**Background**

We sell welding equipment from a catalogue to small fabrication shops. They weld brackets and frames in short runs and have no room for a fenced cell. We need a six-axis collaborative robot arm that guides a MIG/MAG torch at a welding table, with its table mount and torch holder. We expect to sell 2,000 a year at a middle price: cost matters, but so does a long service life.

**Goals**

- Carry 10 kg, centred at the tool face, at a reach of 1300 mm.
- Turn every joint at 100°/s or more.
- With a bare tool face, turn the base and the three wrist joints at least 320° each way, and fold the elbow at least 145° each way.
- Return to a taught point within 0.2 mm.
- Hold arm and payload in any pose when power fails, yet let a technician move a dead arm.
- Let a technician exchange one joint on site.
- Weigh no more than 35 kg without the table mount, for two people to lift.

**Constraints**

- The table has 16 mm holes on a 50 mm grid; rows lie 25 and 75 mm from the edge, in its top and in its side. It may not be drilled. The mount may cover at most 110 mm of the top, measured from the edge.
- The arm must also fit our existing stands: four M8 on a 170 mm circle and two 8 mm dowels.
- Tool face to ISO 9409-1-50-4-M6, with an eight-pin M8 signal socket.
- The bought torch is clamped on a 30 mm diameter; its hose is 36 mm thick.
- The existing control box supplies 48 V, 16 A lasting and 25 A for seconds, and an RS-485 bus. Mean draw: 350 W.
- IP54, among spatter and grinding dust, in air up to 40 °C.
- No welding current may return through the arm's earth.
- Work beside people to ISO 10218-1 and ISO/TS 15066.

## Design

**What full stretch asks of the shoulder**

The worst pose is the arm held straight and level. The payload alone gives 10 × 9.81 × 1.3 = 128 N m at the shoulder. I estimate 21.3 kg of arm beyond that axis, centred 0.65 m out, which adds about 136 N m. So the shoulder must hold about 265 N m and have something left to accelerate with.

The elbow sees less. Even with the payload and all 8.6 kg of forearm and wrist put at the far end, it is 18.6 × 9.81 × 0.69 = 126 N m. At the first wrist joint, 14.4 kg at 0.148 m makes 21 N m.

Accuracy picks the gear. A planetary gear with 5 arcminutes of backlash would let the tool wander 1300 × 0.00145 = 1.9 mm, against 0.2 mm allowed. I take strain wave gears, which have next to no backlash. With the rigid ring as output, a 100:1 set gives 101:1. The 0.2 mm is then 0.9° at the motor, so an optical disc on the motor shaft gives the fine angle. A magnetic ring on the output only has to tell which motor turn it is, one in 3.6°; the controller must remember the joint's own full turns.

**One joint in three sizes**

Six equal joints would be simplest to make, but the gear and motor of a large joint weigh 4.1 kg against 0.8 kg for a wrist's. Three large ones at the wrist would add 10 kg at 1.2 m, or about 120 N m at the shoulder. So I draw one layout in three sizes: two large joints, one medium and three small.

The motors are frameless. A shut motor bears a shear of about 16 kPa for long, and torque is twice that times the rotor's volume:

| Joint | Rotor | Through the gear at 75% | Needed |
|---|---|---|---|
| Large | 59 × 33.5 mm | 222 N m | 265 N m |
| Medium | 61 × 21 mm | 149 N m | 126 N m |
| Small | 32 × 13 mm | 25 N m | 21 N m |

The shoulder falls short if it must hold 10 kg at full stretch for hours: that takes 19 kPa. A welding cycle rarely stays there, but the brief sets no time limit on the 10 kg. So the large motor's rotor and stator iron must grow to 33.5 × 265 / 222 = 40 mm, which makes both large joints 6.5 mm longer and a little heavier. The upper arm then lies 6.5 mm further out, and its way past the mount has to be worked out anew. A heat run must confirm the motor. The program's lasting ratings of 280, 140 and 35 N m follow catalogue motors and gears instead, so the run must confirm those of the large and small joints. The peak limits are 330, 150 and 56 N m.

Each housing is a T. The gear goes in at one end, board and encoders lie under a cap at the other, and the side port takes the next joint or a tube. The space behind the port's threaded ring is wider than the ring's bore. That needs a sand core, which pressure die casting would wash away. At 12,000 housings a year a gravity die pays, so they are A356 cast round three cores. Seal, gear and front bearing seats are bored in one chucking. The blue caps are moulded polypropylene on foam gaskets, rounded because people will bump into them.

The arm's links are drawn 6061 tubes, 108 × 3 and 86 × 2.5 mm. Counted over the full link lengths, they sag about 0.9 mm under the payload, and the sag repeats. An upper tube of 80 × 3 mm would bend 2.5 times as much.

**Stopping without power**

A spring drops a 4 mm pin between the six arms of a steel star on the motor shaft. A star fixed to the shaft would stop the rotor dead and put the arm's momentum through the gear. So the star sits between two dry linings and can slip. In the large joints a 380 N spring, friction of 0.35, two faces and a mean radius of 17.6 mm give 4.7 N m, or about 470 N m at the joint. The others slip at about 200 and 74 N m. All are above the drives' peaks.

The price is free travel. The pin may land on top of an arm, and the star then turns up to 60° before it catches, or 0.6° at the joint. At full reach that is 14 mm from the shoulder alone, plus the fall while the pin drops. To move a dead arm, a technician takes off a cap and lifts the pin by its knob while someone supports the arm.

**Wires inside, hose outside**

The 36 mm hose can't pass through the joints, whose hollow axles have bores of 13 and 9 mm. Widening them would enlarge every gear and bearing, so the hose hangs outside, from a boom that the shop has to provide. Only 48 V and the bus run inside, from board to board. Where a joint turns 360° each way the wires are fine-stranded PTFE. They lie loose, except for the twisted bus pair, and leave over an acetal bell mouth. Their free lengths are short, so this is the life test I want first.

**Screws that no key can reach**

The tube's outside lies over the elbow's 104 mm screw circle, and between two joints a housing is in the way. At eight couplings I therefore use a bayonet: the screws stand ready in the port, their heads pass through keyholes, and the joint twists 12°. A spanner tightens them from the side through a gap, which a rubber band then closes, with a slit PTFE ring under it where the joint turns. A radial screw enters a notch in the pilot, so the joint can't turn back. The two flared tube rings are wider than their tubes and take plain screws from above.

**At the table's edge**

Standing on the table, the 250 mm wide mounting plate would far exceed the 110 mm allowed. I hang the mount beside the table. Two welded steel blocks of 200 × 100 mm section stand one on the other. The lower is flush with the top and held to the table's side by the shop's own locking bolts. Three 90 mm clamping squares tie the upper to the top. A 7 mm pad inside the 5 mm wall makes up the 12 mm that these bolts grip. The arm's foot ends up 130 mm above the table.

A 3 mm laminate sheet and four laminate bushes separate the mounting plate from the steel. The sheet stands out 2 mm all round, so that spatter is less likely to bridge the gap.

At the other end, a turned adapter, a slanted bar and a split clamp hold the torch. Dowels at both ends of the bar bring bar and clamp back to their places after removal. A new torch still has to be aligned in the clamp.

**Order of assembly**

Each joint is built and run in on the bench: stator and shaft from the cap end, bearing cover and gear from the output end, then brake, board and encoders. The arm is coupled from the base outward, threading the wires at each step. To exchange a joint, I open its cap, unplug power and bus and cut the wires' ties. At its couplings I roll back the bands, spring out the slide ring, take out the lock screws, loosen the coupling screws and twist. The shoulder's flared tube ring is simply unscrewed. In the wrists one power plug is too wide for the axle, so its housing comes off the wires and is refitted.

**Against the brief**

- Reach: met, 612 + 572.3 + 115.7 = 1300 mm.
- Payload: missed for long holding at full stretch, where the shoulder bears 222 N m of the 265 N m. Its peak of 330 N m covers the pose for a short time. The cure is the 40 mm motor and its heat run, in air of 40 °C.
- Speed: not shown under load. The controller allows 120°/s at base and shoulder and 180°/s elsewhere, against the 100°/s asked. But a large motor generates 37 V at 97°/s, so about 38 V of the 48 V at 100°/s and 46 V at 120°/s. Whether the rest drives enough current through each winding has to be worked out; the 40 mm motor needs fewer turns, or it generates a fifth more. Also, 330 N m at 120°/s is 690 W, or 14 A even without losses, so base and shoulder can't both do it within 25 A, and the controller must share out the current.
- Travel: met, 360° at base and wrists and 163° at the elbow. On this mount the controller stops the shoulder 107° from upright, with the elbow still 18 mm above the table; further down, the upper arm would strike the mount. Not every pose allows the full turn: with the wrist folded back along the forearm, the tool face would meet the tube. With the torch on, its hose allows less.
- Repeatability: to be tested.
- Holding without power: met by sum for an arm at rest, with the sink named above: the clutches slip at 470, 200 and 74 N m, and 265, 126 and 21 N m are needed. How far they slip when power fails at full speed has to be worked out. Moving a dead arm: met, but slow, since a cap must come off.
- Exchange of a joint on site: met, though the arm must then be calibrated again.
- Mass: met by estimate, 28.9 kg of the 35 kg allowed, or about 31 kg with torch and holder; the 40 mm motors will add about 0.7 kg.
- Table: met, 90 mm of top covered, of 110 mm allowed, and no drilling. Stands: met for the screws, with four 8.5 mm holes on 170 mm; the dowel holes lie on the same circle, midway between them, and the buyer must say whether the stands' dowels do too. Signal socket, eight-pin M8, and torch seat, 30 mm: met. Tool face: met in its sizes, with its recess held to H7, but its drawing must still hold the 63 mm boss to h8. The torch adapter's 31.46 mm spigot must likewise be held to h7, or it may not enter the recess.
- Supply: to be tested. The lasting draws that I allow the joints and the tool add up to exactly 16 A, with nothing in hand, and the mean of 350 W is an estimate.
- IP54: to be tested, as is what spatter does to the polypropylene caps and rubber bands.
- Welding current: met on this table mount, by the laminate below and the torch's plastic handle above, while the laminate is kept clean; a resistance check belongs in the service plan. Missed on the existing stands, unless they get a like insulation: a laminate sheet, screw bushes and non-conducting dowels must come with every arm for a stand. On these arms alone, the foot's screw holes must be widened for the bushes, by how much has to be worked out.
- Work beside people: to be tested with the control box. There are no torque sensors, so contact force is judged from motor current, which gear friction blurs. The speed that keeps a contact within ISO/TS 15066 must be calculated for arm and torch.
- Price: not costed. Service life: to be tested, first on the twisting wires.

The model that follows still has the 33.5 mm motor and no insulation for the stands. The motor holds up the release of every arm, the insulation only of those that go on a stand.

design.py (build123d, millimetres) builds the pieces and their assembly, and ends with product, the parts list, where each made piece names the folder of its shop programs. Its other words: bodies: what moves as one, the first standing still; joins: how the copies of a body hold; joints: a tree, each at 0 in the pose drawn; couples: gears, screws, belts and cables; cables: drawn only; order: each copy with the way it comes from, and how far; show: about six seconds of the product at work; stands: false if it is held, hung or bolted down; mounted: what a wall, door or bench holds; yearly: how many are made in a year; spec: the ratings, loads, sizes and flows of such a product; drives: what moves each axis; tools: tool points with their payload; harnesses: wires and cables with their ends, holds and runs, cut to length; tolerances: datums, sizes and fits that matter, by piece. Part 1 of 4:

FILE: design.py
"""Six-axis welding cobot, 10 kg at 1300 mm, with its riser, torch bracket and torch."""

import math
from collections import defaultdict
from dataclasses import dataclass
from functools import cache

from build123d import *


# ---------------------------------------------------------------- links and pose
SHOULDER_HEIGHT = 127.3
UPPER_ARM = 612
ELBOW_OFFSET = 127.8  # between the middles of the two tubes
FOREARM = 572.3
TOOL_REACH = 92.2
POSE = {"base": -100.5, "shoulder": -8, "elbow": 52, "wrist 1": -58, "wrist 2": -117, "wrist 3": 150}
ZERO = {"base": -90, "shoulder": 90, "elbow": 180, "wrist 1": -90, "wrist 2": 0, "wrist 3": 180}  # the controller's: arm straight and level

# ---------------------------------------------------------------- shop standards
PITCH = {2: 0.4, 3: 0.5, 4: 0.7, 5: 0.8, 6: 1, 8: 1.25, 10: 1.5, 12: 1.75}
CLEAR = {2: 2.4, 3: 3.4, 4: 4.5, 5: 5.5, 6: 6.6, 8: 8.5, 10: 11}
CAP_HEAD = {2: (3.8, 1.5), 3: (5.5, 2.5), 4: (7, 3), 5: (8.5, 4), 6: (10, 5), 8: (13, 6), 10: (16, 8), 12: (18, 10)}  # ISO 4762: head, key
HEX_HEAD = {3: (5.5, 2), 4: (7, 2.8), 6: (10, 4)}  # ISO 4017: flats, height
WASHER = {3: (7, 0.5), 4: (9, 0.8), 6: (12, 1.6)}  # ISO 10673 N, captive: outside, thickness
DRILL_POINT = 140
LEAD = 0.4  # lead-in chamfer of every seat
SLIP = 0.04  # play of a pilot, on the diameter
REGISTER = 0.02  # play of the pilots that centre gear and motor shaft on each other
MOUTH = 0.6  # lead-in of the castings' bores
EDGE_BREAK = 0.5  # chamfer of the cut edges that a hand meets
CORE_DRAFT = 1
COUPLING_PLAY = 0.1  # of the pilot between two modules
BOND = 0.08  # play of a bonded seat
PRESS = 0.03  # interference of a ground seat or pin in its bore
SEAL_PRESS = 0.2  # of a lip seal's rubber jacket
SEAL_LEAD = 20  # degrees: lead-in of each step that a seal's lip passes
CORD, THIN_CORD, SQUEEZE = 1.5, 1, 0.25  # the O-rings that shut the gear's room, and the share by which they are squeezed
CORD_GROOVE = 2  # width


# ---------------------------------------------------------------- joint modules
@dataclass(frozen=True)
class Spindle:
    """What sits on a motor shaft. Base, shoulder and elbow share one set, the wrists the other"""

    name: str
    bearing: str
    journal: float
    bearing_od: float
    bearing_width: float
    inner_ring: float
    bore: float
    axle: float  # drawn tube that carries the wires
    hub: float
    clip: tuple  # lugless snap ring, type SW, on the hub: groove diameter, thickness and radial width
    shaft_clip: tuple  # the same, under the front bearing
    shaft_seal: tuple  # outside and width of the seal between gear and motor
    pin_circle: float  # radius at which the brake pin meets the star
    disc: float  # optical disc
    reader: float  # from the axis to the screws of the optical reader
    reader_angle: float
    brake_angle: float
    tongue: float  # from the axis to the face that the wires are tied to
    key_angle: float  # from here a straight key reaches the encoders' set screws over the housing's rim
    pad_angles: tuple  # the bridge transistors lie in this sector
    pad_width: float
    sockets: tuple  # radius and angle of the brake, optical and magnetic sockets

    seat = property(lambda s: s.journal - 1)  # for the wave generator and the hub
    disc_bore = property(lambda s: s.hub - 1)
    star = property(lambda s: s.pin_circle + 2.5)
    recess = property(lambda s: s.star + 1)
    lining = property(lambda s: s.hub + (10 if s.hub > 25 else 8))  # outside of the clutch
    flats = property(lambda s: s.hub - 2)  # across the hub: they drive the clutch's washers
    bush = property(lambda s: s.axle + 2)
    poles = property(lambda s: s.axle + 14)  # outside of the magnetic ring
    cover = property(lambda s: s.bearing_od + 14)
    cover_ring = property(lambda s: s.bearing_od + 1)  # bore of the cover's O-ring
    axle_bore = property(lambda s: s.axle - 2 * AXLE_WALL)
    guide = property(lambda s: s.axle_bore + 0.4)  # seat of the wire guide in the axle's foot


MAIN = Spindle("Main", "6805", journal=25, bearing_od=37, bearing_width=7, inner_ring=28.8, bore=18, axle=16, hub=30, clip=(29.2, 1.5, 2.3),
               shaft_clip=(24.2, 1.2, 1.75), shaft_seal=(32, 4), pin_circle=33.5, disc=51, reader=40, reader_angle=180, brake_angle=117, tongue=3.1, key_angle=180,
               pad_angles=(-126, -54), pad_width=13, sockets=((37, 90), (43, -149), (40, 71)))
WRIST = Spindle("Wrist", "6803", journal=17, bearing_od=26, bearing_width=5, inner_ring=19.9, bore=13, axle=12, hub=22, clip=(21.2, 1.2, 1.75),
                shaft_clip=(16.4, 1.2, 1.75), shaft_seal=(23, 3), pin_circle=25.5, disc=38, reader=31, reader_angle=120, brake_angle=-156, tongue=1.8, key_angle=155,
                pad_angles=(-136, -72), pad_width=8, sockets=((24.5, 168), (34, 160), (32, 81)))

# Heights in a module are measured from its output face, toward the cap.
FLOOR = 5  # wall between gear and motor
PILOT = 2
BAYONET_PILOT = 6  # long enough for the lock screw's notch
LOCK_NOTCH = 3.1
COVER, COVER_LAND, COVER_GAP = 7.5, 1, 0.2  # the bearing cover bears on the outer ring only
SPIGOT_WALL = 3
PLATE_PILOT = 1.5
PLATE_FLOOR = 3.5
PLATE_GRIP = 5  # under the heads of its screws
PLATE = 12  # heat plate
SPRING_GAP = 1  # for the preload spring, which is solid at 0.4
SPACER = 3
BOARD = 1.6
POST = 20
READER_POST = 6
READER_SPAN = 20.8
READER_HEIGHT = 8
STUD = 10  # thread under a post
GUARD = 1.5
STAR = 2
STAR_ARMS = 6
# The slip clutch, from the hub's foot up: flange, lining, star, lining, washer, wave spring, washer, circlip
HUB_FLANGE, LINING, CLUTCH_WASHER, CLUTCH_SPRING = 1.5, 0.8, 0.8, 1.5
STAR_LEVEL = HUB_FLANGE + LINING
WASHER_LEVEL = STAR_LEVEL + STAR + LINING
CLIP_LEVEL = WASHER_LEVEL + 2 * CLUTCH_WASHER + CLUTCH_SPRING
CLUTCH_PLAY = 0.3  # of star, linings and washers on the hub
HUB_SCREW_LEVEL, DOG = 14, (2.5, 1.25)  # two dog points drive the hub through holes in the shaft
DISC_SEAT = 22.5  # above the hub's foot
DISC, DISC_COLLAR = 0.6, 4.4
MAGNET_RING = 5
HEAD, HEAD_GAP = 2.6, 0.5  # magnetic read head
BUSH_FLANGE, BUSH_PLAY = 2, 0.16
TONGUE = (2, 4, 7)  # on the bush: the wires are tied to it
SIGHT_HOLE = 7
SOLENOID = (10, 16, 16)
SOLENOID_SPAN = 11
BRAKE_PIN, BRAKE_STROKE = 4, 4.5
BLOCK, BLOCK_SCREWS = (18, 18, 7), 9  # the pin's guide, and how far its screws stand outside the pin
TIE_HOLE, TIE_BRIDGE, TIE_ANGLE = 4, 3, 10  # in the wall across each port
PLUG_ROW = {"motor": -15.5, "port power": -4.3, "port bus": 3.2, "axle bus": 9, "axle power": 16.6}  # across the port
LARGE_PLUG = (43.5, 9.3)  # a large motor's MR60 stands higher than the guard plate: its place along and beside one arm of that plate
SOCKETS = {name: f"J{n}" for n, name in enumerate([*PLUG_ROW, "brake", "optical", "magnetic", "tool"], 1)}
AXLE_WALL, AXLE_PRESS = 1.5, 0.05
GUIDE_WALL, GUIDE_LENGTH, GUIDE_MOUTH, GUIDE_PRESS = 0.85, 8, 2, 0.09
GUIDE_SEAT = GUIDE_LENGTH + 0.3
RIB = 3
BAND_STRETCH = 0.01  # a band is made, and drawn, this share smaller than its seat
BAND_UNDER = 1.2  # the bore of its hose may be this much smaller still, but no larger
BAND_SEAT = 2
SLIDE_WALL, SLIDE_SLIT = 1, 2.5
SEAM = 0.8  # between a cap's skirt and the housing
GASKET, GASKET_SHEET = 2, 3  # closed-cell foam, squeezed and free
CAP_WALL = 2
BEAD = 3.5  # rim of a cap
CAP_NOTCH = 7.5
SERVICE_SCREW = 4  # back from the port's face; at a bayonet a longer screw in its place locks the twist
BAND_LIP = 0.8  # on both sides of the band of a flared ring


@dataclass(frozen=True)
class Joint:
    """One size of joint module. Z runs from the output face to the cap, X out of the side port."""

    name: str
    spindle: Spindle
    radius: float
    wall: float
    port_radius: float
    centre: float  # height of the port's axis
    port: float  # from the axis to the port's face
    port_bore: float
    port_ring: float  # length of the thick ring that takes the threads
    blend: float
    rim: float  # height of the sloping rim on the axis
    slope: float
    length: float
    crown: float  # radius of the cap's flat top
    screw: int  # coupling screws
    screws: int
    circle: float
    screw_length: int
    lip: float  # bright rim of the output flange
    gap: float  # room for the coupling's heads and washers, under the band
    band: float  # thickness
    seal: tuple  # bore, outside, width
    flange_ring: float  # bore of the O-ring under the rigid ring
    brim_ring: float  # and of the one on the flexspline's brim
    gear_size: int
    gear: float
    gear_circle: float
    gear_screw: int
    gear_screw_length: int
    spline: float  # outside of the rigid ring
    spline_circle: float
    teeth: float  # pitch diameter
    levels: tuple  # floor of the flange, rigid ring, bearing, brim, housing shoulder
    shelf: float  # thickness of that shoulder
    stator: float
    air_gap: float
    rotor_bore: float
    end_turns: float
    pot: float  # top of the motor's seat
    bosses: tuple  # angles of the heat plate's screws, to both sides
    ribs: tuple
    post_radius: float
    posts: int
    top_post: int
    wire_way: float
    plug_row: float  # from the axis
    lock_screw: int  # length
    clutch: tuple  # its wave spring: strip, free height, newtons as fitted

    end = property(lambda j: j.lip + j.gap)
    inside = property(lambda j: j.radius - j.wall)
    shoulder = property(lambda j: j.levels[4])
    pot_radius = property(lambda j: j.stator / 2 + j.wall)
    boss_radius = property(lambda j: j.stator / 2 + 6.5)
    relief = property(lambda j: j.shoulder + THIN_CORD * (1 - SQUEEZE))  # underside of the floor
    front_bearing = property(lambda j: j.relief - COVER_GAP)
    boss_top = property(lambda j: j.shoulder + 2 + j.spindle.bearing_width)
    rib_top = property(lambda j: j.pot - 2)
    rear_bearing = property(lambda j: j.pot + PLATE_PILOT - j.spindle.bearing_width)
    coil = property(lambda j: (j.shoulder + FLOOR + 1, j.pot - PLATE_PILOT - 1))
    iron = property(lambda j: (j.coil[0] + j.end_turns, j.coil[1] - j.end_turns))
    rotor_foot = property(lambda j: max(j.iron[0], j.boss_top + 2))  # the shaft's shoulder stays clear of the front bearing's boss
    plate_radius = property(lambda j: j.inside - 2)
    hub = property(lambda j: j.pot + PLATE_FLOOR + 0.5)
    board = property(lambda j: j.pot + PLATE + SPACER)
    deck = property(lambda j: j.board + BOARD)
    guard = property(lambda j: j.deck + POST)
    magnet = property(lambda j: j.guard - HEAD - HEAD_GAP - MAGNET_RING)
    axle_step = property(lambda j: j.magnet - 1)
    cap_boss = property(lambda j: j.guard + GUARD + j.top_post)
    band_seat = property(lambda j: j.radius - 1)
    band_width = property(lambda j: j.gap + BAND_SEAT - 0.3)
    flange_radius = property(lambda j: j.radius - 0.5)
    seal_level = property(lambda j: j.end + 0.3)
    keyhole = property(lambda j: WASHER[j.screw][0] + 0.4)
    shank = property(lambda j: j.screw_length - WASHER[j.screw][1])  # under the washer


# Gears, motors and all that follows "seal" are sized after catalogue units of their class
LARGE = Joint("Large", MAIN, radius=74.5, wall=4, port_radius=73, centre=89.3, port=86.7, port_bore=117, port_ring=16,
              blend=8, rim=152, slope=12, length=179, crown=55, screw=6, screws=12, circle=132, screw_length=16, lip=4, gap=6.2, band=2.5,
              seal=(118, 144, 5), flange_ring=86, brim_ring=118, gear_size=32, gear=142, gear_circle=132, gear_screw=5, gear_screw_length=35, spline=110,
              spline_circle=100, teeth=81, levels=(7, 15, 30, 53.5, 57), shelf=9, stator=100, air_gap=60, rotor_bore=44,
              end_turns=8, pot=115, bosses=(45, 135), ribs=(75, 105, 165), post_radius=61, posts=6, top_post=18, wire_way=40,
              plug_row=48, lock_screw=20, clutch=(0.8, 2.8, 380))
MEDIUM = Joint("Medium", MAIN, radius=59, wall=3.5, port_radius=57.5, centre=66, port=69, port_bore=93, port_ring=12,
               blend=5, rim=116, slope=12, length=140, crown=43, screw=4, screws=10, circle=104, screw_length=12, lip=3, gap=4.2, band=2.5,
               seal=(94, 112, 4), flange_ring=66, brim_ring=92, gear_size=25, gear=110, gear_circle=102, gear_screw=4, gear_screw_length=30, spline=85,
               spline_circle=77, teeth=63, levels=(5, 12, 23, 43, 46), shelf=8, stator=85, air_gap=62, rotor_bore=38,
               end_turns=4, pot=83.5, bosses=(75, 157), ribs=(45, 105, 135), post_radius=49.5, posts=4, top_post=8, wire_way=36,
               plug_row=35.5, lock_screw=16, clutch=(0.6, 2.8, 160))
SMALL = Joint("Small", WRIST, radius=45, wall=3.5, port_radius=44, centre=61.7, port=54, port_bore=68, port_ring=10,
              blend=6, rim=96, slope=17, length=123, crown=32, screw=3, screws=8, circle=78, screw_length=8, lip=2.5, gap=3, band=2,
              seal=(70, 82, 4), flange_ring=45, brim_ring=66, gear_size=17, gear=80, gear_circle=74, gear_screw=3, gear_screw_length=25, spline=60,
              spline_circle=54, teeth=43, levels=(4, 10, 17.5, 34, 36.5), shelf=7, stator=55, air_gap=33, rotor_bore=24,
              end_turns=3.5, pot=65, bosses=(45, 156), ribs=(105,), post_radius=34, posts=3, top_post=12, wire_way=30,
              plug_row=25, lock_screw=12, clutch=(0.4, 2.6, 80))
# The elbow's motor is tooth-wound, with short end turns. Its rotor, 61 across and 21 long, gives 1.96 N m at the 16 kPa that a shut motor bears for long.
# With two dry linings at a friction of 0.35 the joints slip at 470, 200 and 74 N m: over the drives' peaks, under what the gears bear for a moment.
GEAR_SCREWS = 12
BAYONET = 12  # degrees from a keyhole to the end of its track
COUNTERPART_END = 2 * MEDIUM.centre - ELBOW_OFFSET
COUNTERPART_BORE = MEDIUM.port_bore - 3  # cored
COUNTERPART_SHELF = 18
COUNTERPART_BOSS = 10  # width and height of the bosses for its cap's posts

# ---------------------------------------------------------------- tubes
UPPER_TUBE, UPPER_WALL = 108, 3
FORE_TUBE, FORE_WALL = 86, 2.5
TUBE_SEAT = 25  # bonded length of an end ring
SEAT_CUT = 0.5  # the seat is bored this far into the wall
FLARE = 6  # height of a flared ring above its band
COLLAR = 1.5
TUBE_PIN, TUBE_PIN_AT, TUBE_PIN_LENGTH = 3, 8, 6
flare_height = lambda j: j.gap + BAND_SEAT + FLARE
neck_height = lambda j: j.end + BAND_SEAT + COLLAR
UPPER_LENGTH = UPPER_ARM - LARGE.port - flare_height(LARGE) - MEDIUM.port - neck_height(MEDIUM)
FORE_LENGTH = FOREARM - MEDIUM.port - flare_height(MEDIUM) - SMALL.port - neck_height(SMALL)

# ---------------------------------------------------------------- base and riser
BASE_HEIGHT = SHOULDER_HEIGHT - LARGE.centre
BASE_DIAMETER, BASE_CIRCLE, BASE_FOOT, BASE_FLOOR = 190, 170, 8, 4
LUG_HEIGHT, LUG_WIDTH, LUG_BLEND = 17, 22, 10.5
BASE_DOWELS = [(x * BASE_CIRCLE / 2, 0) for x in (-1, 1)]
EARTH_LEDGE, EARTH_LEDGE_BORE, EARTH_ANGLES, LUG = 11, 95, (40, 15), 0.8  # screws for the earth core and the screen
GLAND_HEIGHT, GLAND_FACE, GLAND_PAD = 21, 72, 24  # the cable leaves at the back
RISER_WIDTH, RISER_HEIGHT, RISER_WALL, RISER_CORNER = 200, 100, 5, 8
RISER_LENGTH = 400
RISER_END = 6
RISER_PAD = 7  # inside the table's side: with the wall it makes the 12 mm that system 16 bolts grip
RISER_AT = (25, -70)
GRID, GRID_HOLE = 50, 16  # system 16 welding table
DECK, DECK_AT = (250, 260), (0, -32)
RISER_TOP, MOUNT_PLATE = 12, 15
DECK_SCREWS = [(DECK_AT[0] + x, DECK_AT[1] + y) for x in (-100, 100) for y in (-100, 100)]
DECK_WASHER = (10.5, 30, 2.5)  # ISO 7093 M10
# A sheet and four shoulder bushes of laminate insulate the mounting plate from the table, so that no welding current returns through the robot's earth
INSULATOR, INSULATOR_RIM, INSULATOR_SLEEVE = 3, 2, 12
FOOT_LEVEL = 2 * RISER_HEIGHT + RISER_TOP + INSULATOR + MOUNT_PLATE
TABLE_LEVEL = RISER_HEIGHT  # the lower block is flush with the table's top, so that its rows meet the system 16 holes in the table's side
SQUARE, SQUARE_WIDTH, SQUARE_LEG = 90, 25, 12  # clamping squares of system 16, between the table's top and the riser's side
SQUARE_COLUMNS = (-3.5, 0.5, 3.5)  # in grid steps from the riser's middle
BOLT_HEAD, BOLT_HEAD_LENGTH, BOLT_SHANK = 20, 27, 30  # the bolts that lock them to the table
SQUARE_WASHER = (13, 24, 2.5)  # ISO 7089 M12
SQUARE_NUTS = [(column * GRID, GRID / 2) for column in SQUARE_COLUMNS]  # welded on the pad
NUT_FLATS, NUT_HEIGHT, NUT_HOLE = 19, 10, 14.8  # DIN 929 M12

# ---------------------------------------------------------------- tool flange (ISO 9409-1-50-4-M6) and torch
TOOL_LENGTH = TOOL_REACH - SMALL.centre
TOOL_BOSS, TOOL_BOSS_HEIGHT, TOOL_CIRCLE, TOOL_RECESS, TOOL_RECESS_DEPTH, TOOL_PIN = 63, 6.5, 50, 31.5, 6, 6
TOOL_POCKET = 18
TOOL_BOARD, TOOL_BOARD_CIRCLE = 52, 42
TOOL_PLUGS = {"port power": (-12, -13), "port bus": (-3.5, -13), "tool": (15, 0)}
SOCKET_LEVEL, SOCKET_FACE, SOCKET_PAD, SOCKET_THREAD = -9, 43.5, 12, 9
TOOL_TIE = 135  # angle of the tie's bridge on the tool board
ADAPTER_HEIGHT, ADAPTER_FLAT, ADAPTER_SPIGOT = 26, 25, 4
BAR_THICK, BAR_WIDTH, BAR_KNEE, BAR_ANGLE, BAR_BEND = 20, 30, 46, 28, 12
BAR_TOP = 8  # the bar stops against a step of the adapter
BAR_SCREWS = [(-7, -13.5), (7, -20.5)]
BAR_DOWELS = [(9, -12.5), (-9, -21.5)]
TORCH_DOWEL, TORCH_DOWEL_LENGTH = 5, 12
TORCH_TILT = 18
CLAMP_AT = (140, -252)
CLAMP_WIDTH, CLAMP_DEPTH, CLAMP_LENGTH, CLAMP_GAP, CLAMP_ROUND = 54, 24, 36, 2, 9
CLAMP_SCREWS = [(y, z) for y in (-20.5, 20.5) for z in (-10, 10)]
SADDLE_SCREWS = [(-8, -2), (8, -12)]
SADDLE_DOWELS = [(10, -2), (-10, -12)]
BAR_TOE = 10
TORCH_SEAT, TORCH_HANDLE, TORCH_HANDLE_LENGTH = 30, 48, 150
TORCH_NECK, NECK_STRAIGHT, NECK_RADIUS, NECK_ANGLE = 16, 105, 60, 35
NOZZLE, NOZZLE_LENGTH = 20, 70
HOSE = 36


# ================================================================ features
def polar(radius, angle):
    return radius * math.cos(math.radians(angle)), radius * math.sin(math.radians(angle))


def bolt_circle(diameter, count, start=0.5):
    """Evenly spaced points; start is the first one's angle in pitches."""
    return [polar(diameter / 2, (k + start) * 360 / count) for k in range(count)]


def swung(points, angle):
    return [tuple(Vector(p).rotate(Axis.Z, angle))[:2] for p in points]


def top_at(z):
    return Plane.XY.offset(z)


def underside_at(z):
    return Plane((0, 0, z), x_dir=(1, 0, 0), z_dir=(0, 0, -1))


def side_at(x):
    """The face at x that looks away from the middle; its own axes are the piece's Y and Z."""
    return Plane((x, 0, 0), x_dir=(0, math.copysign(1, x), 0), z_dir=(math.copysign(1, x), 0, 0))


def chamfered(outline):
    """Corners given as (r, z, c) are broken by c."""
    points = []
    for before, corner, after in zip(outline[-1:] + outline[:-1], outline, outline[1:] + outline[:1]):
        if len(corner) == 2:
            points.append(corner)
            continue
        for other in (before, after):
            share = corner[2] / math.dist(corner[:2], other[:2])
            points.append(tuple(a + (b - a) * share for a, b in zip(corner[:2], other[:2])))
    return points


def half_section(outline):
    """The (r, z) outline of a round piece, to be revolved about Z."""
    with BuildSketch(Plane.XZ) as sketch:
        with BuildLine():
            Polyline(chamfered(outline), close=True)
        make_face()
    return sketch.sketch


def seal_lead(rise):
    """Length of the cone that lifts a seal's lip by this much."""
    return round(rise / math.tan(math.radians(SEAL_LEAD)), 1)


def ring_outline(bore, outside, low, high):
    return [(bore / 2, low), (outside / 2, low), (outside / 2, high), (bore / 2, high)]


@dataclass
class Holes:
    """Like holes in one face. A blind thread or reamed hole is drilled deeper than its depth."""

    name: str
    face: Plane
    points: list
    d: float
    depth: float
    kind: str = "drill"  # drill, tap, ream or flat
    through: bool = False
    drilled: float = 0
    fine: float = 0
    sink: float = 0  # chamfer of the mouth

    pitch = property(lambda h: h.fine or PITCH[h.d])
    core = property(lambda h: h.d - h.pitch if h.kind == "tap" else round(h.d - 0.2, 1) if h.kind == "ream" else h.d)
    run_out = property(lambda h: 0 if h.through else 2 * h.pitch if h.kind == "tap" else 1 if h.kind == "ream" else 0)
    core_depth = property(lambda h: h.drilled or h.depth + h.run_out)


def hole_shape(holes):
    point = 0 if holes.through or holes.kind == "flat" else holes.core / 2 / math.tan(math.radians(DRILL_POINT / 2))
    mouth = [(holes.d / 2 + holes.sink, 0)] if holes.sink else []
    outline = [(0, 0), *mouth, (holes.d / 2, -holes.sink), (holes.d / 2, -holes.depth)]
    if holes.core_depth > holes.depth:
        outline += [(holes.core / 2, -holes.depth), (holes.core / 2, -holes.core_depth)]
    return round_piece(outline + [(0, -holes.core_depth - point)])


def drill(*patterns):
    """Cuts the holes out of the part that is being built."""
    for holes in patterns:
        shape = hole_shape(holes)
        with Locations(holes.face), Locations(*holes.points):
            add(shape, mode=Mode.SUBTRACT)


def round_piece(outline, *patterns):
    with BuildPart() as piece:
        revolve(half_section(outline), Axis.Z)
        drill(*patterns)
    return piece.part


def ring(bore, outside, low, high):
    return round_piece(ring_outline(bore, outside, low, high))


STANDING = (Align.CENTER, Align.CENTER, Align.MIN)


# ================================================================ housings
def port_face(j):
    return Plane((j.port, 0, j.centre), x_dir=(0, 0, 1), z_dir=(1, 0, 0))


def sloped(height, slope):
    """A plane that rises toward the port."""
    run, rise = polar(1, slope)
    return Plane((0, 0, height), x_dir=(run, 0, rise), z_dir=(-rise, 0, run))


def coupling_threads(j, face):
    return Holes("coupling threads", face, bolt_circle(j.circle, j.screws), j.screw, j.shank - j.lip + 1.5, "tap")


def pilot_bore(j, face):
    """Cuts the seat of the next module's pilot, with its lead-in."""
    bore, floor = j.port_bore / 2, -BAYONET_PILOT - 1
    shape = round_piece([(0, 0), (bore + MOUTH, 0), (bore, -MOUTH), (bore, floor), (0, floor)])
    with Locations(face):
        add(shape, mode=Mode.SUBTRACT)


def break_edge(face, radius):
    """Chamfers the outside of a round coupling face."""
    shape = round_piece([(radius - EDGE_BREAK, 0), (radius + 1, 0), (radius + 1, -EDGE_BREAK - 1)])
    with Locations(face):
        add(shape, mode=Mode.SUBTRACT)


def plate_screw_points(j):
    return [polar(j.boss_radius, side * angle) for angle in j.bosses for side in (1, -1)]


def post_points(j):
    return bolt_circle(2 * j.post_radius, j.posts)


def reader_points(s):
    return swung([(s.reader, side * READER_SPAN / 2) for side in (1, -1)], s.reader_angle)


def radial_seat(face, radius):
    """Where the head of the radial screw behind a coupling's face bears. It stands on the face's X axis."""
    return Plane(face.location * Pos(radius - 0.5, 0, -SERVICE_SCREW) * Rot(0, 90, 0))


def radial_holes(j, face, radius):
    seat = radial_seat(face, radius)
    return [Holes("radial spot face", seat.offset(4), [(0, 0)], 6, 4, "flat"),
            Holes("radial thread", seat, [(0, 0)], 3, radius - j.port_bore / 2, "tap", True)]


def port_holes(j):
    """The coupling threads of a side port, and the radial thread on top of it."""
    return [coupling_threads(j, port_face(j)), *radial_holes(j, port_face(j), j.port_radius)]


def tie_hole(j):
    return Holes("tie hole", side_at(j.radius), [(polar(j.radius, TIE_ANGLE)[1], j.rib_top - TIE_BRIDGE - TIE_HOLE / 2)], TIE_HOLE, j.wall + 2.5, "flat")


def cover_points(s):
    return bolt_circle(s.bearing_od + 9, 3)


def cover_threads(j):
    return Holes("cover threads", underside_at(j.relief), cover_points(j.spindle), 3, FLOOR, "tap", True)


def gear_threads(j):
    return Holes("gear threads", underside_at(j.shoulder), bolt_circle(j.gear_circle, GEAR_SCREWS, 0), j.gear_screw, j.shelf + 2 * PITCH[j.gear_screw], "tap")


def housing_holes(j):
    return [*port_holes(j), tie_hole(j), cover_threads(j), gear_threads(j), Holes("heat plate threads", top_at(j.pot), plate_screw_points(j), 3, 6, "tap")]


@cache
def tee(j):
    """Barrel and port with the blend between them, longer than any housing."""
    with BuildPart() as skin:
        with Locations((0, 0, j.centre)):
            Cylinder(j.radius, 4 * j.radius, rotation=(0, 0, 180))
        with BuildSketch(port_face(j).offset(-j.port)):
            Circle(j.port_radius)
        extrude(amount=2 * j.radius)
        fillet([e for e in skin.edges() if e.geom_type not in (GeomType.CIRCLE, GeomType.LINE)], j.blend)
    return skin.part


def housing_skin(j, end, stock=0):
    with BuildPart() as skin:
        add(tee(j))
        split(bisect_by=sloped(j.rim + stock, j.slope), keep=Keep.BOTTOM)
        split(bisect_by=top_at(end - stock), keep=Keep.TOP)
        split(bisect_by=port_face(j).offset(stock), keep=Keep.BOTTOM)
    return skin.part


def gear_bores(j):
    """The steps that are bored in one chucking from the output end: seal, gear, relief, front bearing and its shoulder.
    The relief's wall holds the brim's O-ring."""
    s, seal, gear, relief = j.spindle, j.seal[1] / 2, j.gear / 2, j.brim_ring / 2 + THIN_CORD
    seal_floor, bearing, top = j.seal_level + j.seal[2], s.bearing_od / 2, j.front_bearing + s.bearing_width
    return [(seal + 0.3, j.end), (seal, j.end + 0.8), (seal, seal_floor), (gear, seal_floor, LEAD), (gear, j.shoulder), (relief, j.shoulder),
            (relief, j.relief), (bearing, j.relief, MOUTH), (bearing, top), (bearing - 1.5, top), (bearing - 1.5, j.boss_top)]


def winding_room(j):
    """Inner and outer radius and floor of the groove that is milled for the end turns."""
    return j.spindle.bearing_od / 2 + 1.9, j.stator / 2 - 1.2, j.shoulder + FLOOR


def gear_room(j, stock):
    """Half section of all that lies on the axis below the motor."""
    if not stock:
        return [(0, -10), (j.seal[1] / 2 + 0.3, -10), *gear_bores(j), (0, j.boss_top)]
    gear, neck, draft = j.gear / 2 - stock, j.spindle.bearing_od / 2 - 1.5 - stock, math.tan(math.radians(CORE_DRAFT))
    floor, top = j.shoulder - stock, j.boss_top + stock
    return [(0, -10), (gear, -10), (gear - draft * (floor + 10), floor, 1.5), (neck, floor), (neck - draft * (top - floor), top), (0, top)]


def motor_room(j, stock):
    """Half section of the motor's seat."""
    (boss, coil, floor), seat = winding_room(j), j.stator / 2
    outline = [(0, j.boss_top + stock), (boss + stock, j.boss_top + stock), (boss + 1.2 * stock, floor + stock), (coil - stock, floor + stock)]
    if stock:
        return outline + [(seat - stock, j.pot + stock), (0, j.pot + stock)]
    return outline + [(coil, j.iron[0]), (seat, j.iron[0]), (seat, j.pot - LEAD), (seat + LEAD, j.pot), (0, j.pot)]


def lead_notch(j):
    """Middle, width and floor of the notch that lets the motor's leads out of its seat."""
    return -j.wire_way / 4, 10, j.iron[1] - 1


def motor_seat(j, stock):
    """The pot that holds the stator, with its ribs and bosses. The barrel's wall runs on across the port up to their height."""
    shelf, sides = j.shoulder + j.shelf, lambda angles: [side * a for a in angles for side in (1, -1)]
    with BuildPart() as pot:
        with BuildSketch(top_at(j.shoulder)):
            Circle(j.radius)
        extrude(amount=j.rib_top - j.shoulder)
        with BuildSketch(top_at(j.rib_top)) as pockets:
            Circle(j.inside - 0.2)
            Circle(j.pot_radius + 0.3, mode=Mode.SUBTRACT)
            for angle in sides(j.bosses + j.ribs):
                with Locations(polar((j.pot_radius + j.inside) / 2, angle)):
                    Rectangle(j.inside - j.pot_radius + 3, RIB, rotation=angle, mode=Mode.SUBTRACT)
            fillet([v for v in pockets.vertices() if abs(v.Y) > 0.001], 2.5)
        extrude(amount=shelf - j.rib_top, taper=CORE_DRAFT, mode=Mode.SUBTRACT)
        with BuildSketch(top_at(j.pot + stock)):
            Circle(j.pot_radius)
        extrude(amount=j.rib_top - 1 - j.pot - stock, taper=-CORE_DRAFT)
        with BuildSketch(top_at(shelf - 1)):
            for angle in sides(j.bosses):
                with Locations(polar(j.boss_radius - 3, angle)):
                    SlotCenterToCenter(6, 8 + 2 * (j.pot - shelf) * math.tan(math.radians(CORE_DRAFT)), rotation=angle)
        extrude(amount=j.pot + stock - shelf + 1, taper=CORE_DRAFT)
        middle, width, floor = lead_notch(j)
        with Locations((j.pot_radius - 3, middle, floor)):
            Box(12, width, 20, align=STANDING, mode=Mode.SUBTRACT)
    return pot.part


def port_room(j):
    """The bore of the port, and the wider room behind its ring."""
    bore, wide, back = j.port_bore / 2 - 1.5, j.port_radius - j.wall - 1, -j.port_ring
    with BuildPart() as room:
        shape = round_piece([(0, -j.port), (wide, -j.port), (wide, back, 2), (bore, back), (bore, 10), (0, 10)])
        with Locations(port_face(j)):
            add(shape)
    return room.part


def housing_room(j, stock=0):
    shelf = j.shoulder + j.shelf
    with BuildPart() as room:
        add(port_room(j))
        with Locations((0, 0, -20)):
            Cylinder(j.radius - 0.5, shelf + 20, align=STANDING, rotation=(0, 0, 180), mode=Mode.SUBTRACT)
        with Locations((0, 0, shelf)):
            Cone(j.inside - 0.1, j.inside + 0.5, j.length - shelf, align=STANDING, rotation=(0, 0, 180))
        add(motor_seat(j, stock), mode=Mode.SUBTRACT)
        revolve(half_section(gear_room(j, stock)), Axis.Z)
        revolve(half_section(motor_room(j, stock)), Axis.Z)
    return room.part


def housing(j):
    with BuildPart() as piece:
        add(housing_skin(j, j.end))
        add(housing_room(j), mode=Mode.SUBTRACT)
        pilot_bore(j, port_face(j))
        revolve(half_section(ring_outline(2 * j.band_seat, 2 * j.port + 4, 0, j.end + BAND_SEAT)), Axis.Z, mode=Mode.SUBTRACT)
        drill(*housing_holes(j))
    return piece.part


# The rim slopes, so the posts on the port's side are the shorter ones.
COUNTERPART_POSTS = {height: [p for p in post_points(MEDIUM) if side * p[0] > 0] for height, side in ((12, 1), (25, -1))}


def post_holes(height, points):
    seat = top_at(MEDIUM.cap_boss - height)
    return [Holes("post spot faces", seat.offset(1), points, 7, 1, "flat"), Holes("post threads", seat, points, 3, 7, "tap")]


COUNTERPART_FACE = underside_at(COUNTERPART_END).rotated((0, 0, 180))  # its lock screw stands opposite the port
COUNTERPART_HOLES = [*port_holes(MEDIUM), coupling_threads(MEDIUM, COUNTERPART_FACE), *radial_holes(MEDIUM, COUNTERPART_FACE, MEDIUM.radius),
                     *(holes for posts in COUNTERPART_POSTS.items() for holes in post_holes(*posts))]


def counterpart_room():
    j = MEDIUM
    with BuildPart() as room:
        add(port_room(j))
        with Locations((0, 0, -20)):
            Cylinder(j.radius - 0.5, COUNTERPART_SHELF + 20, align=STANDING, rotation=(0, 0, 180), mode=Mode.SUBTRACT)
            Cylinder(COUNTERPART_BORE / 2, j.centre, align=STANDING)
        with Locations((0, 0, COUNTERPART_SHELF)):
            Cylinder(j.inside, j.length, align=STANDING, rotation=(0, 0, 180))
        for height, points in COUNTERPART_POSTS.items():
            with BuildSketch(top_at(j.cap_boss - height + 1)):
                for x, y in points:
                    SlotCenterPoint((1.1 * x, 1.1 * y), (x, y), COUNTERPART_BOSS)
            extrude(amount=-COUNTERPART_BOSS - 1, mode=Mode.SUBTRACT)
    return room.part


def make_elbow_counterpart():
    with BuildPart() as piece:
        add(housing_skin(MEDIUM, COUNTERPART_END))
        add(counterpart_room(), mode=Mode.SUBTRACT)
        pilot_bore(MEDIUM, port_face(MEDIUM))
        pilot_bore(MEDIUM, COUNTERPART_FACE)
        break_edge(port_face(MEDIUM), MEDIUM.port_radius)
        break_edge(COUNTERPART_FACE, MEDIUM.radius)
        drill(*COUNTERPART_HOLES)
    return piece.part


# ================================================================ caps
# The crown of a cap: the share of its height, and the share by which it has drawn in toward the flat top.
CAP_ROWS = [(0, 0), (0.3, 0.08), (0.58, 0.18), (0.78, 0.3), (0.91, 0.49), (0.975, 0.74), (1, 1)]


def slanted_circle(radius, height, slope):
    """What is a circle when seen along the axis, on a sloping plane."""
    with BuildSketch(sloped(height, slope)) as sketch:
        Ellipse(radius / math.cos(math.radians(slope)), radius)
    return sketch.sketch


def cap_crown(j, inset):
    foot, sections = j.rim + SEAM + BEAD - 1 - inset / 2, []
    for rise, draw in CAP_ROWS:
        slope = math.degrees(math.atan(math.tan(math.radians(j.slope)) * (1 - rise)))
        radius = j.radius - 0.5 - inset - draw * (j.radius - 0.5 - j.crown - inset / 2)
        sections.append(slanted_circle(radius, foot + rise * (j.length - inset - foot), slope))
    return sections


def cap_notches(j, width, floor):
    """Pockets for the cap's screws, open to the side."""
    with BuildPart() as notches:
        with BuildSketch(top_at(floor)):
            with PolarLocations(j.post_radius + 10, j.posts, 180 / j.posts):
                SlotCenterToCenter(20, width)
        extrude(amount=15, taper=-4)
    return notches.part


def cap_skin(j):
    foot = j.rim + SEAM
    with BuildPart() as skin:
        loft([slanted_circle(j.radius + 0.8, foot, j.slope), slanted_circle(j.radius + 0.65, foot + BEAD, j.slope)])
        loft(cap_crown(j, 0))
        if j is SMALL:  # raised panel on the deep side, and a rib beside it
            with BuildPart(mode=Mode.PRIVATE) as panel:
                loft([slanted_circle(j.radius + 0.3, foot + 1, j.slope), slanted_circle(j.radius - 1.4, foot + 20, j.slope)])
                with BuildSketch(top_at(j.rim - 20)):
                    with Locations(polar(j.radius, 150)):
                        Rectangle(20, 20, rotation=150)
                extrude(amount=30, taper=3, mode=Mode.INTERSECT)
            add(panel.part)
            with BuildPart(mode=Mode.PRIVATE) as rib:
                loft([slanted_circle(j.radius + 0.2, foot + 1, j.slope), slanted_circle(j.radius - 2.4, foot + 20, j.slope)])
                with BuildSketch(top_at(j.rim - 20)):
                    with Locations(polar(j.radius, 180)):
                        Rectangle(20, 4)
                extrude(amount=31, taper=2, mode=Mode.INTERSECT)
            add(rib.part)
        add(cap_notches(j, CAP_NOTCH, j.cap_boss + CAP_WALL), mode=Mode.SUBTRACT)
    return skin.part


def cap_room(j):
    crown, rebate = cap_crown(j, CAP_WALL), j.rim + GASKET / math.cos(math.radians(j.slope))
    with BuildPart() as room:
        loft([slanted_circle(j.radius - 0.3 - CAP_WALL, j.rim - 2, j.slope), *crown])
        loft([slanted_circle(j.radius - 0.1, j.rim - 1, j.slope), slanted_circle(j.radius - 0.2, rebate, j.slope)])  # seat of the gasket
        add(cap_notches(j, CAP_NOTCH + 2 * CAP_WALL - 0.5, j.cap_boss), mode=Mode.SUBTRACT)
    return room.part


def cap(j):
    with BuildPart() as piece:
        add(cap_skin(j))
        add(cap_room(j), mode=Mode.SUBTRACT)
        drill(Holes("screw holes", top_at(j.cap_boss + CAP_WALL), post_points(j), CLEAR[3], CAP_WALL, through=True))
    return piece.part


def gasket_radii(j):
    return j.radius - 0.4, j.radius - 3.4


def gasket(j):
    stretch = 1 / math.cos(math.radians(j.slope))
    outer, inner = gasket_radii(j)
    with BuildPart() as piece:
        with BuildSketch():
            Ellipse(outer * stretch, outer)
            Ellipse(inner * stretch, inner, mode=Mode.SUBTRACT)
        extrude(amount=GASKET_SHEET)
    return piece.part


# ================================================================ output side
def keyholes(j):
    return Holes("keyholes", underside_at(0), swung(bolt_circle(j.circle, j.screws), BAYONET), j.keyhole, j.lip, through=True)


def tracks(j):
    """The coupling's heads pass the keyholes, and a twist brings the shanks to the ends of these tracks."""
    with BuildSketch(underside_at(0)) as sketch:
        for k in range(j.screws):
            with BuildLine(mode=Mode.PRIVATE):
                arc = CenterArc((0, 0), j.circle / 2, (k + 0.5) * 360 / j.screws, BAYONET)
            SlotArc(arc, CLEAR[j.screw])
    return sketch.sketch


def bayonet_piece(j, outline, *patterns):
    with BuildPart() as piece:
        revolve(half_section(outline), Axis.Z)
        extrude(tracks(j), j.lip, dir=(0, 0, 1), mode=Mode.SUBTRACT)
        with Locations((j.port_bore / 2, 0, -BAYONET_PILOT)):  # notch for the lock screw
            Box(4 * SPIGOT_WALL, LOCK_NOTCH, BAYONET_PILOT - PILOT, align=STANDING, mode=Mode.SUBTRACT)
        drill(keyholes(j), *patterns)
    return piece.part


def flange_outline(j):
    floor, face = j.levels[:2]
    pilot, seal, axle = (j.port_bore - COUPLING_PLAY) / 2, j.seal[0] / 2, (j.spindle.axle - 1) / 2
    hollow = j.port_bore / 2 - SPIGOT_WALL
    return [(axle, floor, LEAD), (hollow, floor), (hollow, -BAYONET_PILOT, LEAD), (pilot, -BAYONET_PILOT, LEAD), (pilot, 0), (j.flange_radius, 0, LEAD),
            (j.flange_radius, j.lip), (seal, j.lip), (seal, face + PILOT - seal_lead(0.6)), (seal - 0.6, face + PILOT), (j.spline / 2, face + PILOT, LEAD),
            (j.spline / 2, face), (axle, face, 0.2)]


def flange_holes(j):
    floor, face = j.levels[:2]
    return Holes("gear screw holes", underside_at(floor), bolt_circle(j.spline_circle, GEAR_SCREWS), CLEAR[j.gear_screw], face - floor, through=True)


def flange_groove(j):
    """Mean diameter and depth of the O-ring's groove, between the rigid ring's teeth and its screws."""
    return j.flange_ring + CORD, round(CORD * (1 - SQUEEZE), 1)


def output_flange(j):
    (circle, depth), face = flange_groove(j), j.levels[1]
    with BuildPart() as piece:
        add(bayonet_piece(j, flange_outline(j), flange_holes(j)))
        revolve(half_section(ring_outline(circle - CORD_GROOVE, circle + CORD_GROOVE, face - depth, face)), Axis.Z, mode=Mode.SUBTRACT)
    return piece.part


def axle_skin(j):
    """Its foot is pressed into the flange; its top carries the encoder's ring and runs in the bush. A cone leads the seal's lip from the top onto the track."""
    tube, (floor, face), step = j.spindle.axle / 2, j.levels[:2], j.axle_step
    foot, top = tube - 0.5 + AXLE_PRESS / 2, tube - 0.5 - SLIP / 2
    return [(foot, floor), (foot, face), (tube, face), (tube, step - seal_lead(tube - top)), (top, step), (top, j.guard)]


def axle_outline(j, stock=0):
    first, *middle, last = [(r + stock, z) for r, z in axle_skin(j)]
    seat, bore, foot = j.spindle.guide / 2 - stock, j.spindle.axle_bore / 2, j.levels[0]
    return [(seat, foot, 0.2 + stock), (*first, 0.3 + stock), *middle, (*last, 0.3 + stock), (bore, j.guard, LEAD),
            (bore, foot + GUIDE_LENGTH + 1), (seat, foot + GUIDE_SEAT)]


def axle(j):
    return round_piece(axle_outline(j))


def guide_radii(s):
    """Its bore, its sleeve and its collar."""
    bore = s.guide / 2 - GUIDE_WALL
    return bore, (s.guide + GUIDE_PRESS) / 2, bore + GUIDE_MOUTH + 1.5


def wire_guide(s):
    """A bell mouth in the axle's foot, which lies on z = 0. The wires slide on it as they turn aside, clear of the steel rim."""
    bore, sleeve, collar = guide_radii(s)
    with BuildPart() as piece:
        revolve(half_section([(bore, -GUIDE_MOUTH), (collar, -GUIDE_MOUTH), (collar, 0), (sleeve, 0), (sleeve, GUIDE_LENGTH, 0.3),
                              (bore + 0.07, GUIDE_LENGTH, 0.15), (bore, 0.5)]), Axis.Z)
        rim, mouth = piece.faces().sort_by(Axis.Z)[0].edges().sort_by(SortBy.RADIUS, reverse=True)
        fillet(mouth, GUIDE_MOUTH)
        fillet(rim, 1)
    return piece.part


def head_points(s):
    return [(0, side * (s.poles / 2 + 1.5)) for side in (1, -1)]


def bush_mouth(s):
    return s.axle_bore / 2 - 0.2


def axle_bush(s):
    """It centres the read head on the axle, and holds the wires in the middle, off the axle's turning rim. The guard plate lies on z = 0."""
    journal, mouth, top, (thick, wide, high) = (s.axle - 1 + BUSH_PLAY) / 2, bush_mouth(s), GUARD + BUSH_FLANGE, TONGUE
    with BuildPart() as piece:
        revolve(half_section([(0, -HEAD), (s.bush / 2, -HEAD, 0.3), (s.bush / 2, GUARD), (0, GUARD)]), Axis.Z)
        with BuildSketch(top_at(GUARD)):
            SlotOverall(s.poles + 10, s.bush + 3, rotation=90)
        extrude(amount=BUSH_FLANGE)
        revolve(half_section([(0, -HEAD), (journal + 0.3, -HEAD), (journal, 0.3 - HEAD), (journal, 0.8), (mouth, 0.8), (mouth, top - 0.8), (mouth + 0.8, top), (0, top)]),
                Axis.Z, mode=Mode.SUBTRACT)
        with BuildSketch(top_at(0.8)), Locations((-s.tongue, 0)):
            RectangleRounded(mouth + 2 - s.tongue, wide, 0.6, align=(Align.MAX, Align.CENTER))
        extrude(amount=top - 0.8)
        with BuildSketch(top_at(top)), Locations((-s.tongue, 0)):
            RectangleRounded(thick, wide, 0.6, align=(Align.MAX, Align.CENTER))
        extrude(amount=high, taper=1)
        drill(Holes("screw holes", top_at(top), head_points(s), CLEAR[2], BUSH_FLANGE, through=True))
    return piece.part


def slide_ring_outline(j):
    bore = j.circle + j.keyhole  # round the coupling's washers
    return ring_outline(bore, bore + 2 * SLIDE_WALL, j.lip + 0.2, j.end)


def slide_ring(j):
    """Slit, so that it is sprung in after the coupling's screws are tight, and out again to reach them."""
    with BuildPart() as piece:
        revolve(half_section(slide_ring_outline(j)), Axis.Z)
        with Locations((j.band_seat, 0, 0)):
            Box(10, SLIDE_SLIT, 2 * j.end, align=STANDING, mode=Mode.SUBTRACT)
    return piece.part


def band_bore(j):
    return math.floor(4 * j.band_seat / (1 + BAND_STRETCH)) / 2


def band(j):
    return ring(band_bore(j), band_bore(j) + 2 * j.band, 0, j.band_width)


# ================================================================ motor side
NOSE_SEAL = 3  # width of the seal between wave generator and axle


def ground_seats(j):
    """Diameter, start and end: of the wave generator's seat, the seal's track, the two k5 journals, and the brake hub's seat."""
    s, cam = j.spindle, j.levels[2] + 6
    return [(s.seat + PRESS, j.levels[1] + 1 + NOSE_SEAL, cam), (s.journal - SLIP, cam, j.front_bearing - s.shaft_clip[1]),
            (s.journal + 0.01, j.front_bearing, j.front_bearing + s.bearing_width),
            (s.journal + 0.01, j.rear_bearing, j.hub), (s.seat - SLIP, j.hub, j.hub + DISC_SEAT)]


def shaft_outline(j, stock=0):
    (seat, nose, cam), (track, _, clip), (journal, _, front), _, (hub, _, tail) = [(d / 2 + stock, start, end) for d, start, end in ground_seats(j)]
    collar, rotor = j.spindle.journal / 2 + 1.2, (j.rotor_bore - BOND) / 2
    return [(j.spindle.bore / 2, nose), (seat, nose, LEAD + stock), (seat, cam), (track - 0.2, cam), (track, cam + seal_lead(0.2)), (track, clip),
            (journal, clip + 0.5), (journal, front), (collar, front), (collar, j.rotor_foot - 1.2), (rotor + 1.5, j.rotor_foot - 1.2), (rotor + 1.5, j.rotor_foot),
            (rotor, j.rotor_foot), (rotor, j.iron[1], LEAD), (collar, j.iron[1]), (collar, j.rear_bearing), (journal, j.rear_bearing),
            (journal, j.hub, 0.2), (hub, j.hub), (hub, tail, LEAD + stock), (j.spindle.bore / 2, tail)]


def shaft_groove(j):
    """Floor diameter, start and end of the groove for the circlip that fixes the front bearing's inner ring."""
    floor, thickness, _ = j.spindle.shaft_clip
    return floor, j.front_bearing - thickness - 0.05, j.front_bearing + 0.05


def dog_holes(j):
    s = j.spindle
    return [Holes("dog holes", side_at(side * s.seat / 2), [(0, j.hub + HUB_SCREW_LEVEL)], DOG[0] + 0.1, (s.seat - s.bore) / 2 + 0.5, through=True) for side in (1, -1)]


def motor_shaft(j):
    floor, start, end = shaft_groove(j)
    with BuildPart() as piece:
        revolve(half_section(shaft_outline(j)), Axis.Z)
        revolve(half_section(ring_outline(floor, j.spindle.journal + 1, start, end)), Axis.Z, mode=Mode.SUBTRACT)
        drill(*dog_holes(j))
    return piece.part


def cover_outline(s):
    """It clamps the front bearing's outer ring, which takes the wave generator's thrust both ways, and holds the shaft's seal.
    The O-ring round its land seals on the housing, inside the screws.
    It stands clear of the housing and pulls on the bearing's shoulder: its screws are tightened in turn to 0.6 N m, no more."""
    seat, floor, bore = s.shaft_seal[0] / 2, -s.shaft_seal[1] - s.shaft_clip[1] - 0.3, s.journal / 2 + 1.5
    return [(seat, 0, LEAD), (s.cover_ring / 2, 0), (s.cover_ring / 2, -COVER_LAND), (s.cover / 2, -COVER_LAND, LEAD), (s.cover / 2, -COVER, LEAD),
            (bore, -COVER), (bore, floor), (seat, floor)]


def cover_holes(s):
    return Holes("screw holes", top_at(0), cover_points(s), 3.2, COVER, through=True)


def bearing_cover(s):
    return round_piece(cover_outline(s), cover_holes(s))

def plate_outline(j):
    s = j.spindle
    seat, pilot, spring = s.bearing_od / 2, (j.stator - REGISTER) / 2, j.pot + PLATE_PILOT + SPRING_GAP
    return [(seat, j.rear_bearing, LEAD), (seat + 2.5, j.rear_bearing), (seat + 2.5, j.pot - PLATE_PILOT), (pilot, j.pot - PLATE_PILOT, LEAD),
            (pilot, j.pot), (j.plate_radius, j.pot), (j.plate_radius, j.pot + PLATE, LEAD), (s.recess, j.pot + PLATE),
            (s.recess, j.pot + PLATE_FLOOR), (seat - 2, j.pot + PLATE_FLOOR), (seat - 2, spring), (seat, spring)]


def plate_holes(j):
    s, top = j.spindle, top_at(j.pot + PLATE)
    return [Holes("screw holes", top, plate_screw_points(j), CLEAR[3], PLATE, through=True),
            Holes("counterbores", top, plate_screw_points(j), 6, PLATE - PLATE_GRIP, "flat"),
            Holes("threads for posts and brake", top, post_points(j) + reader_points(s) + block_points(s), 3, 6.5, "tap")]


WAY_CORNER = 5.5


def wire_way(j):
    """The notch in heat plate and board through which the wires rise from the port."""
    with BuildSketch() as sketch:
        with Locations((j.pot_radius + 20, 0)):
            RectangleRounded(40, j.wire_way, WAY_CORNER)
    return sketch.sketch


def heat_plate(j):
    with BuildPart() as piece:
        revolve(half_section(plate_outline(j)), Axis.Z)
        extrude(wire_way(j), j.length, mode=Mode.SUBTRACT)
        drill(*plate_holes(j))
    return piece.part


def hub_groove(s):
    """Floor diameter, start and end of the circlip's groove."""
    return s.clip[0], CLIP_LEVEL - 0.1, CLIP_LEVEL + s.clip[1]


def hub_outline(s):
    outside, disc, step, top = s.hub / 2, (s.disc_bore - SLIP) / 2, DISC_SEAT - DISC_COLLAR, DISC_SEAT + DISC
    return [(s.seat / 2, 0, 0.2), (s.lining / 2, 0), (s.lining / 2, HUB_FLANGE), (outside, HUB_FLANGE), (outside, step, 0.2),
            (disc, step), (disc, top, 0.3), (s.seat / 2, top)]


def hub_threads(s):
    return [Holes("set screw threads", side_at(side * s.hub / 2), [(0, HUB_SCREW_LEVEL)], 4, (s.hub - s.seat) / 2 + 0.5, "tap", True) for side in (1, -1)]


FLATS_LEVEL = WASHER_LEVEL - LINING  # the washers follow the linings' wear


def brake_hub(s):
    floor, start, end = hub_groove(s)
    with BuildPart() as piece:
        revolve(half_section(hub_outline(s)), Axis.Z)
        revolve(half_section(ring_outline(floor, s.hub + 1, start, end)), Axis.Z, mode=Mode.SUBTRACT)
        with Locations(*[(0, side * (s.flats / 2 + 2), FLATS_LEVEL) for side in (1, -1)]):
            Box(s.hub, 4, DISC_SEAT, align=STANDING, mode=Mode.SUBTRACT)
        drill(*hub_threads(s))
    return piece.part


def clutch_washer(s):
    with BuildPart() as piece:
        with BuildSketch():
            Circle(s.lining / 2)
            with BuildSketch(mode=Mode.SUBTRACT):
                Circle((s.hub + CLUTCH_PLAY) / 2)
                Rectangle(s.lining, s.flats + CLUTCH_PLAY / 2, mode=Mode.INTERSECT)
        extrude(amount=CLUTCH_WASHER)
    return piece.part


def star_sketch(s, bore):
    with BuildSketch() as sketch:
        Circle(s.lining / 2 + 0.5)
        with PolarLocations(s.star / 2, STAR_ARMS, s.brake_angle + 180 / STAR_ARMS):
            SlotOverall(s.star, 5)
        fillet([v for v in sketch.vertices() if math.hypot(v.X, v.Y) < s.lining / 2 + 1 and abs(v.Y) > 0.001], 2)
        Circle(bore / 2, mode=Mode.SUBTRACT)
    return sketch.sketch


def brake_star(s):
    with BuildPart() as piece:
        extrude(star_sketch(s, s.hub + CLUTCH_PLAY), STAR)
    return piece.part


def thermal_pad(s):
    first, last = s.pad_angles
    with BuildPart() as piece:
        with BuildSketch(Plane.XZ.rotated((0, 0, first))):
            with Locations((s.recess + 1, 0)):
                Rectangle(s.pad_width, SPACER, align=Align.MIN)
        revolve(axis=Axis.Z, revolution_arc=last - first)
    return piece.part


def at_pin(s):
    return Rot(0, 0, s.brake_angle) * Pos(s.pin_circle, 0)


SOLENOID_POINTS = [(0, side * SOLENOID_SPAN / 2) for side in (1, -1)]
BLOCK_POINTS = [(BLOCK_SCREWS, y) for _, y in SOLENOID_POINTS]
BLOCK_AT = (BLOCK[0] - SOLENOID[0]) / 2
BLOCK_HOLES = [Holes("guide", top_at(BLOCK[2]), [(0, 0)], BRAKE_PIN, BLOCK[2], "ream", True),
               Holes("solenoid holes", top_at(BLOCK[2]), SOLENOID_POINTS, CLEAR[2], BLOCK[2], through=True),
               Holes("screw holes", top_at(BLOCK[2]), BLOCK_POINTS, CLEAR[3], BLOCK[2], through=True)]


def block_points(s):
    return swung([(s.pin_circle + x, y) for x, y in BLOCK_POINTS], s.brake_angle)


def block_sketch():
    with BuildSketch() as sketch:
        with Locations((BLOCK_AT, 0)):
            RectangleRounded(*BLOCK[:2], 2)
    return sketch.sketch


def make_brake_block():
    """It stands on the heat plate, reaches over the star, guides the brake's pin and carries the solenoid."""
    with BuildPart() as piece:
        extrude(block_sketch(), BLOCK[2])
        drill(*BLOCK_HOLES)
    return piece.part


def board_holes(j):
    """Place and diameter of each plain hole in a drive board."""
    return [((0, 0), j.spindle.hub + 2), *[(p, 3.2) for p in post_points(j) + reader_points(j.spindle)]]


def board_sketch(j):
    with BuildSketch() as sketch:
        Circle(j.plate_radius)
        add(wire_way(j), mode=Mode.SUBTRACT)
        with Locations(at_pin(j.spindle) * Pos(BLOCK_AT - BLOCK[0] / 2 - 0.5, 0)):  # notch round the brake's block
            RectangleRounded(j.radius, BLOCK[1] + 1, 2, align=(Align.MIN, Align.CENTER), mode=Mode.SUBTRACT)
        for point, d in board_holes(j):
            with Locations(point):
                Circle(d / 2, mode=Mode.SUBTRACT)
    return sketch.sketch


def drive_board(j):
    with BuildPart() as piece:
        extrude(board_sketch(j), BOARD)
    return piece.part


def guard_sketch(j):
    """It keeps the wires off the encoder discs, and carries the axle's bush with the read head."""
    middle = j.spindle.disc / 2 + 1
    with BuildSketch() as sketch:
        Circle(middle)
        with PolarLocations(j.post_radius / 2, j.posts, 180 / j.posts):
            SlotCenterToCenter(j.post_radius, 9)
        fillet([v for v in sketch.vertices() if math.hypot(v.X, v.Y) < middle + 1 and abs(v.Y) > 0.001], 5)
        Circle(j.spindle.bush / 2 + 0.2, mode=Mode.SUBTRACT)
        with Locations((-j.spindle.bush / 2 - SIGHT_HOLE, 0)):
            Circle(SIGHT_HOLE / 2, mode=Mode.SUBTRACT)
        with Locations(*post_points(j)):
            Circle(CLEAR[3] / 2, mode=Mode.SUBTRACT)
        with Locations(*head_points(j.spindle)):
            Circle(CLEAR[2] / 2, mode=Mode.SUBTRACT)
    return sketch.sketch


def guard_plate(j):
    with BuildPart() as piece:
        extrude(guard_sketch(j), GUARD)
    return piece.part


# ================================================================ tubes and their end rings
def tube_seat(d, wall):
    return d / 2 - wall + SEAT_CUT


def pin_hole(radius, heights, depth):
    return Holes("pin holes", side_at(-radius), [(0, z) for z in heights], TUBE_PIN, depth, through=True)


def tube_outline(d, wall, length):
    seat, bore, deep = tube_seat(d, wall), d / 2 - wall, TUBE_SEAT + 1
    return [(seat, 0, LEAD), (d / 2, 0), (d / 2, length), (seat, length, LEAD), (seat, length - deep), (bore, length - deep), (bore, deep), (seat, deep)]


def tube_holes(d, wall, length):
    return pin_hole(d / 2, (TUBE_PIN_AT, length - TUBE_PIN_AT), wall + 1)


def make_upper_tube():
    return round_piece(tube_outline(UPPER_TUBE, UPPER_WALL, UPPER_LENGTH), tube_holes(UPPER_TUBE, UPPER_WALL, UPPER_LENGTH))


def make_forearm_tube():
    return round_piece(tube_outline(FORE_TUBE, FORE_WALL, FORE_LENGTH), tube_holes(FORE_TUBE, FORE_WALL, FORE_LENGTH))


def band_groove(j):
    return BAND_LIP, BAND_LIP + j.band_width + 0.2


def flare_outline(j, d, wall, groove=True):
    seat, pilot, top = tube_seat(d, wall) - BOND / 2, (j.port_bore - COUPLING_PLAY) / 2, flare_height(j)
    bore, (low, high) = d / 2 - wall - SPIGOT_WALL, band_groove(j)
    waist = [(j.radius, low), (j.band_seat, low), (j.band_seat, high), (j.radius, high)]
    return [(bore, -PILOT, 1), (pilot, -PILOT, LEAD), (pilot, 0), (j.radius, 0), *(waist if groove else []), (j.radius, high + BAND_LIP), (d / 2 + 5, top - 3.5),
            (d / 2 + 1.5, top - 2), (d / 2 + 0.3, top), (seat, top), (seat, top + TUBE_SEAT, 1), (bore, top + TUBE_SEAT, 1)]


def flare_floor(j):
    return j.lip + 2


def flare_holes(j, d, wall):
    points, top = bolt_circle(j.circle, j.screws), flare_height(j)
    return [Holes("counterbores", top_at(top), points, CAP_HEAD[j.screw][0] + 1, top - flare_floor(j), "flat"),
            Holes("screw holes", top_at(flare_floor(j)), points, CLEAR[j.screw], flare_floor(j), through=True),
            pin_hole(tube_seat(d, wall), [top + TUBE_PIN_AT], SPIGOT_WALL + 2)]


def make_shoulder_ring():
    return round_piece(flare_outline(LARGE, UPPER_TUBE, UPPER_WALL), *flare_holes(LARGE, UPPER_TUBE, UPPER_WALL))


def make_forearm_ring():
    return round_piece(flare_outline(MEDIUM, FORE_TUBE, FORE_WALL), *flare_holes(MEDIUM, FORE_TUBE, FORE_WALL))


def neck_outline(j, d, wall, groove=True):
    """An end ring with a bayonet lip like an output flange's."""
    seat, pilot, top, neck = tube_seat(d, wall) - BOND / 2, (j.port_bore - COUPLING_PLAY) / 2, neck_height(j), j.seal[0] / 2
    bore = j.port_bore / 2 - SPIGOT_WALL
    waist = [(j.flange_radius, j.lip), (neck, j.lip), (neck, j.end), (j.band_seat, j.end), (j.band_seat, top - COLLAR), (j.flange_radius, top - COLLAR)]
    return [(bore, -BAYONET_PILOT, LEAD), (pilot, -BAYONET_PILOT, LEAD), (pilot, 0), (j.flange_radius, 0, LEAD), *(waist if groove else []),
            (j.flange_radius, top, 0.8), (seat, top), (seat, top + TUBE_SEAT, 1), (seat - SPIGOT_WALL, top + TUBE_SEAT, 1),
            (seat - SPIGOT_WALL, top + 4), (bore, top)]


def neck_hole(j, d, wall):
    return pin_hole(tube_seat(d, wall), [neck_height(j) + TUBE_PIN_AT], SPIGOT_WALL + 1)


def make_elbow_ring():
    return bayonet_piece(MEDIUM, neck_outline(MEDIUM, UPPER_TUBE, UPPER_WALL), neck_hole(MEDIUM, UPPER_TUBE, UPPER_WALL))
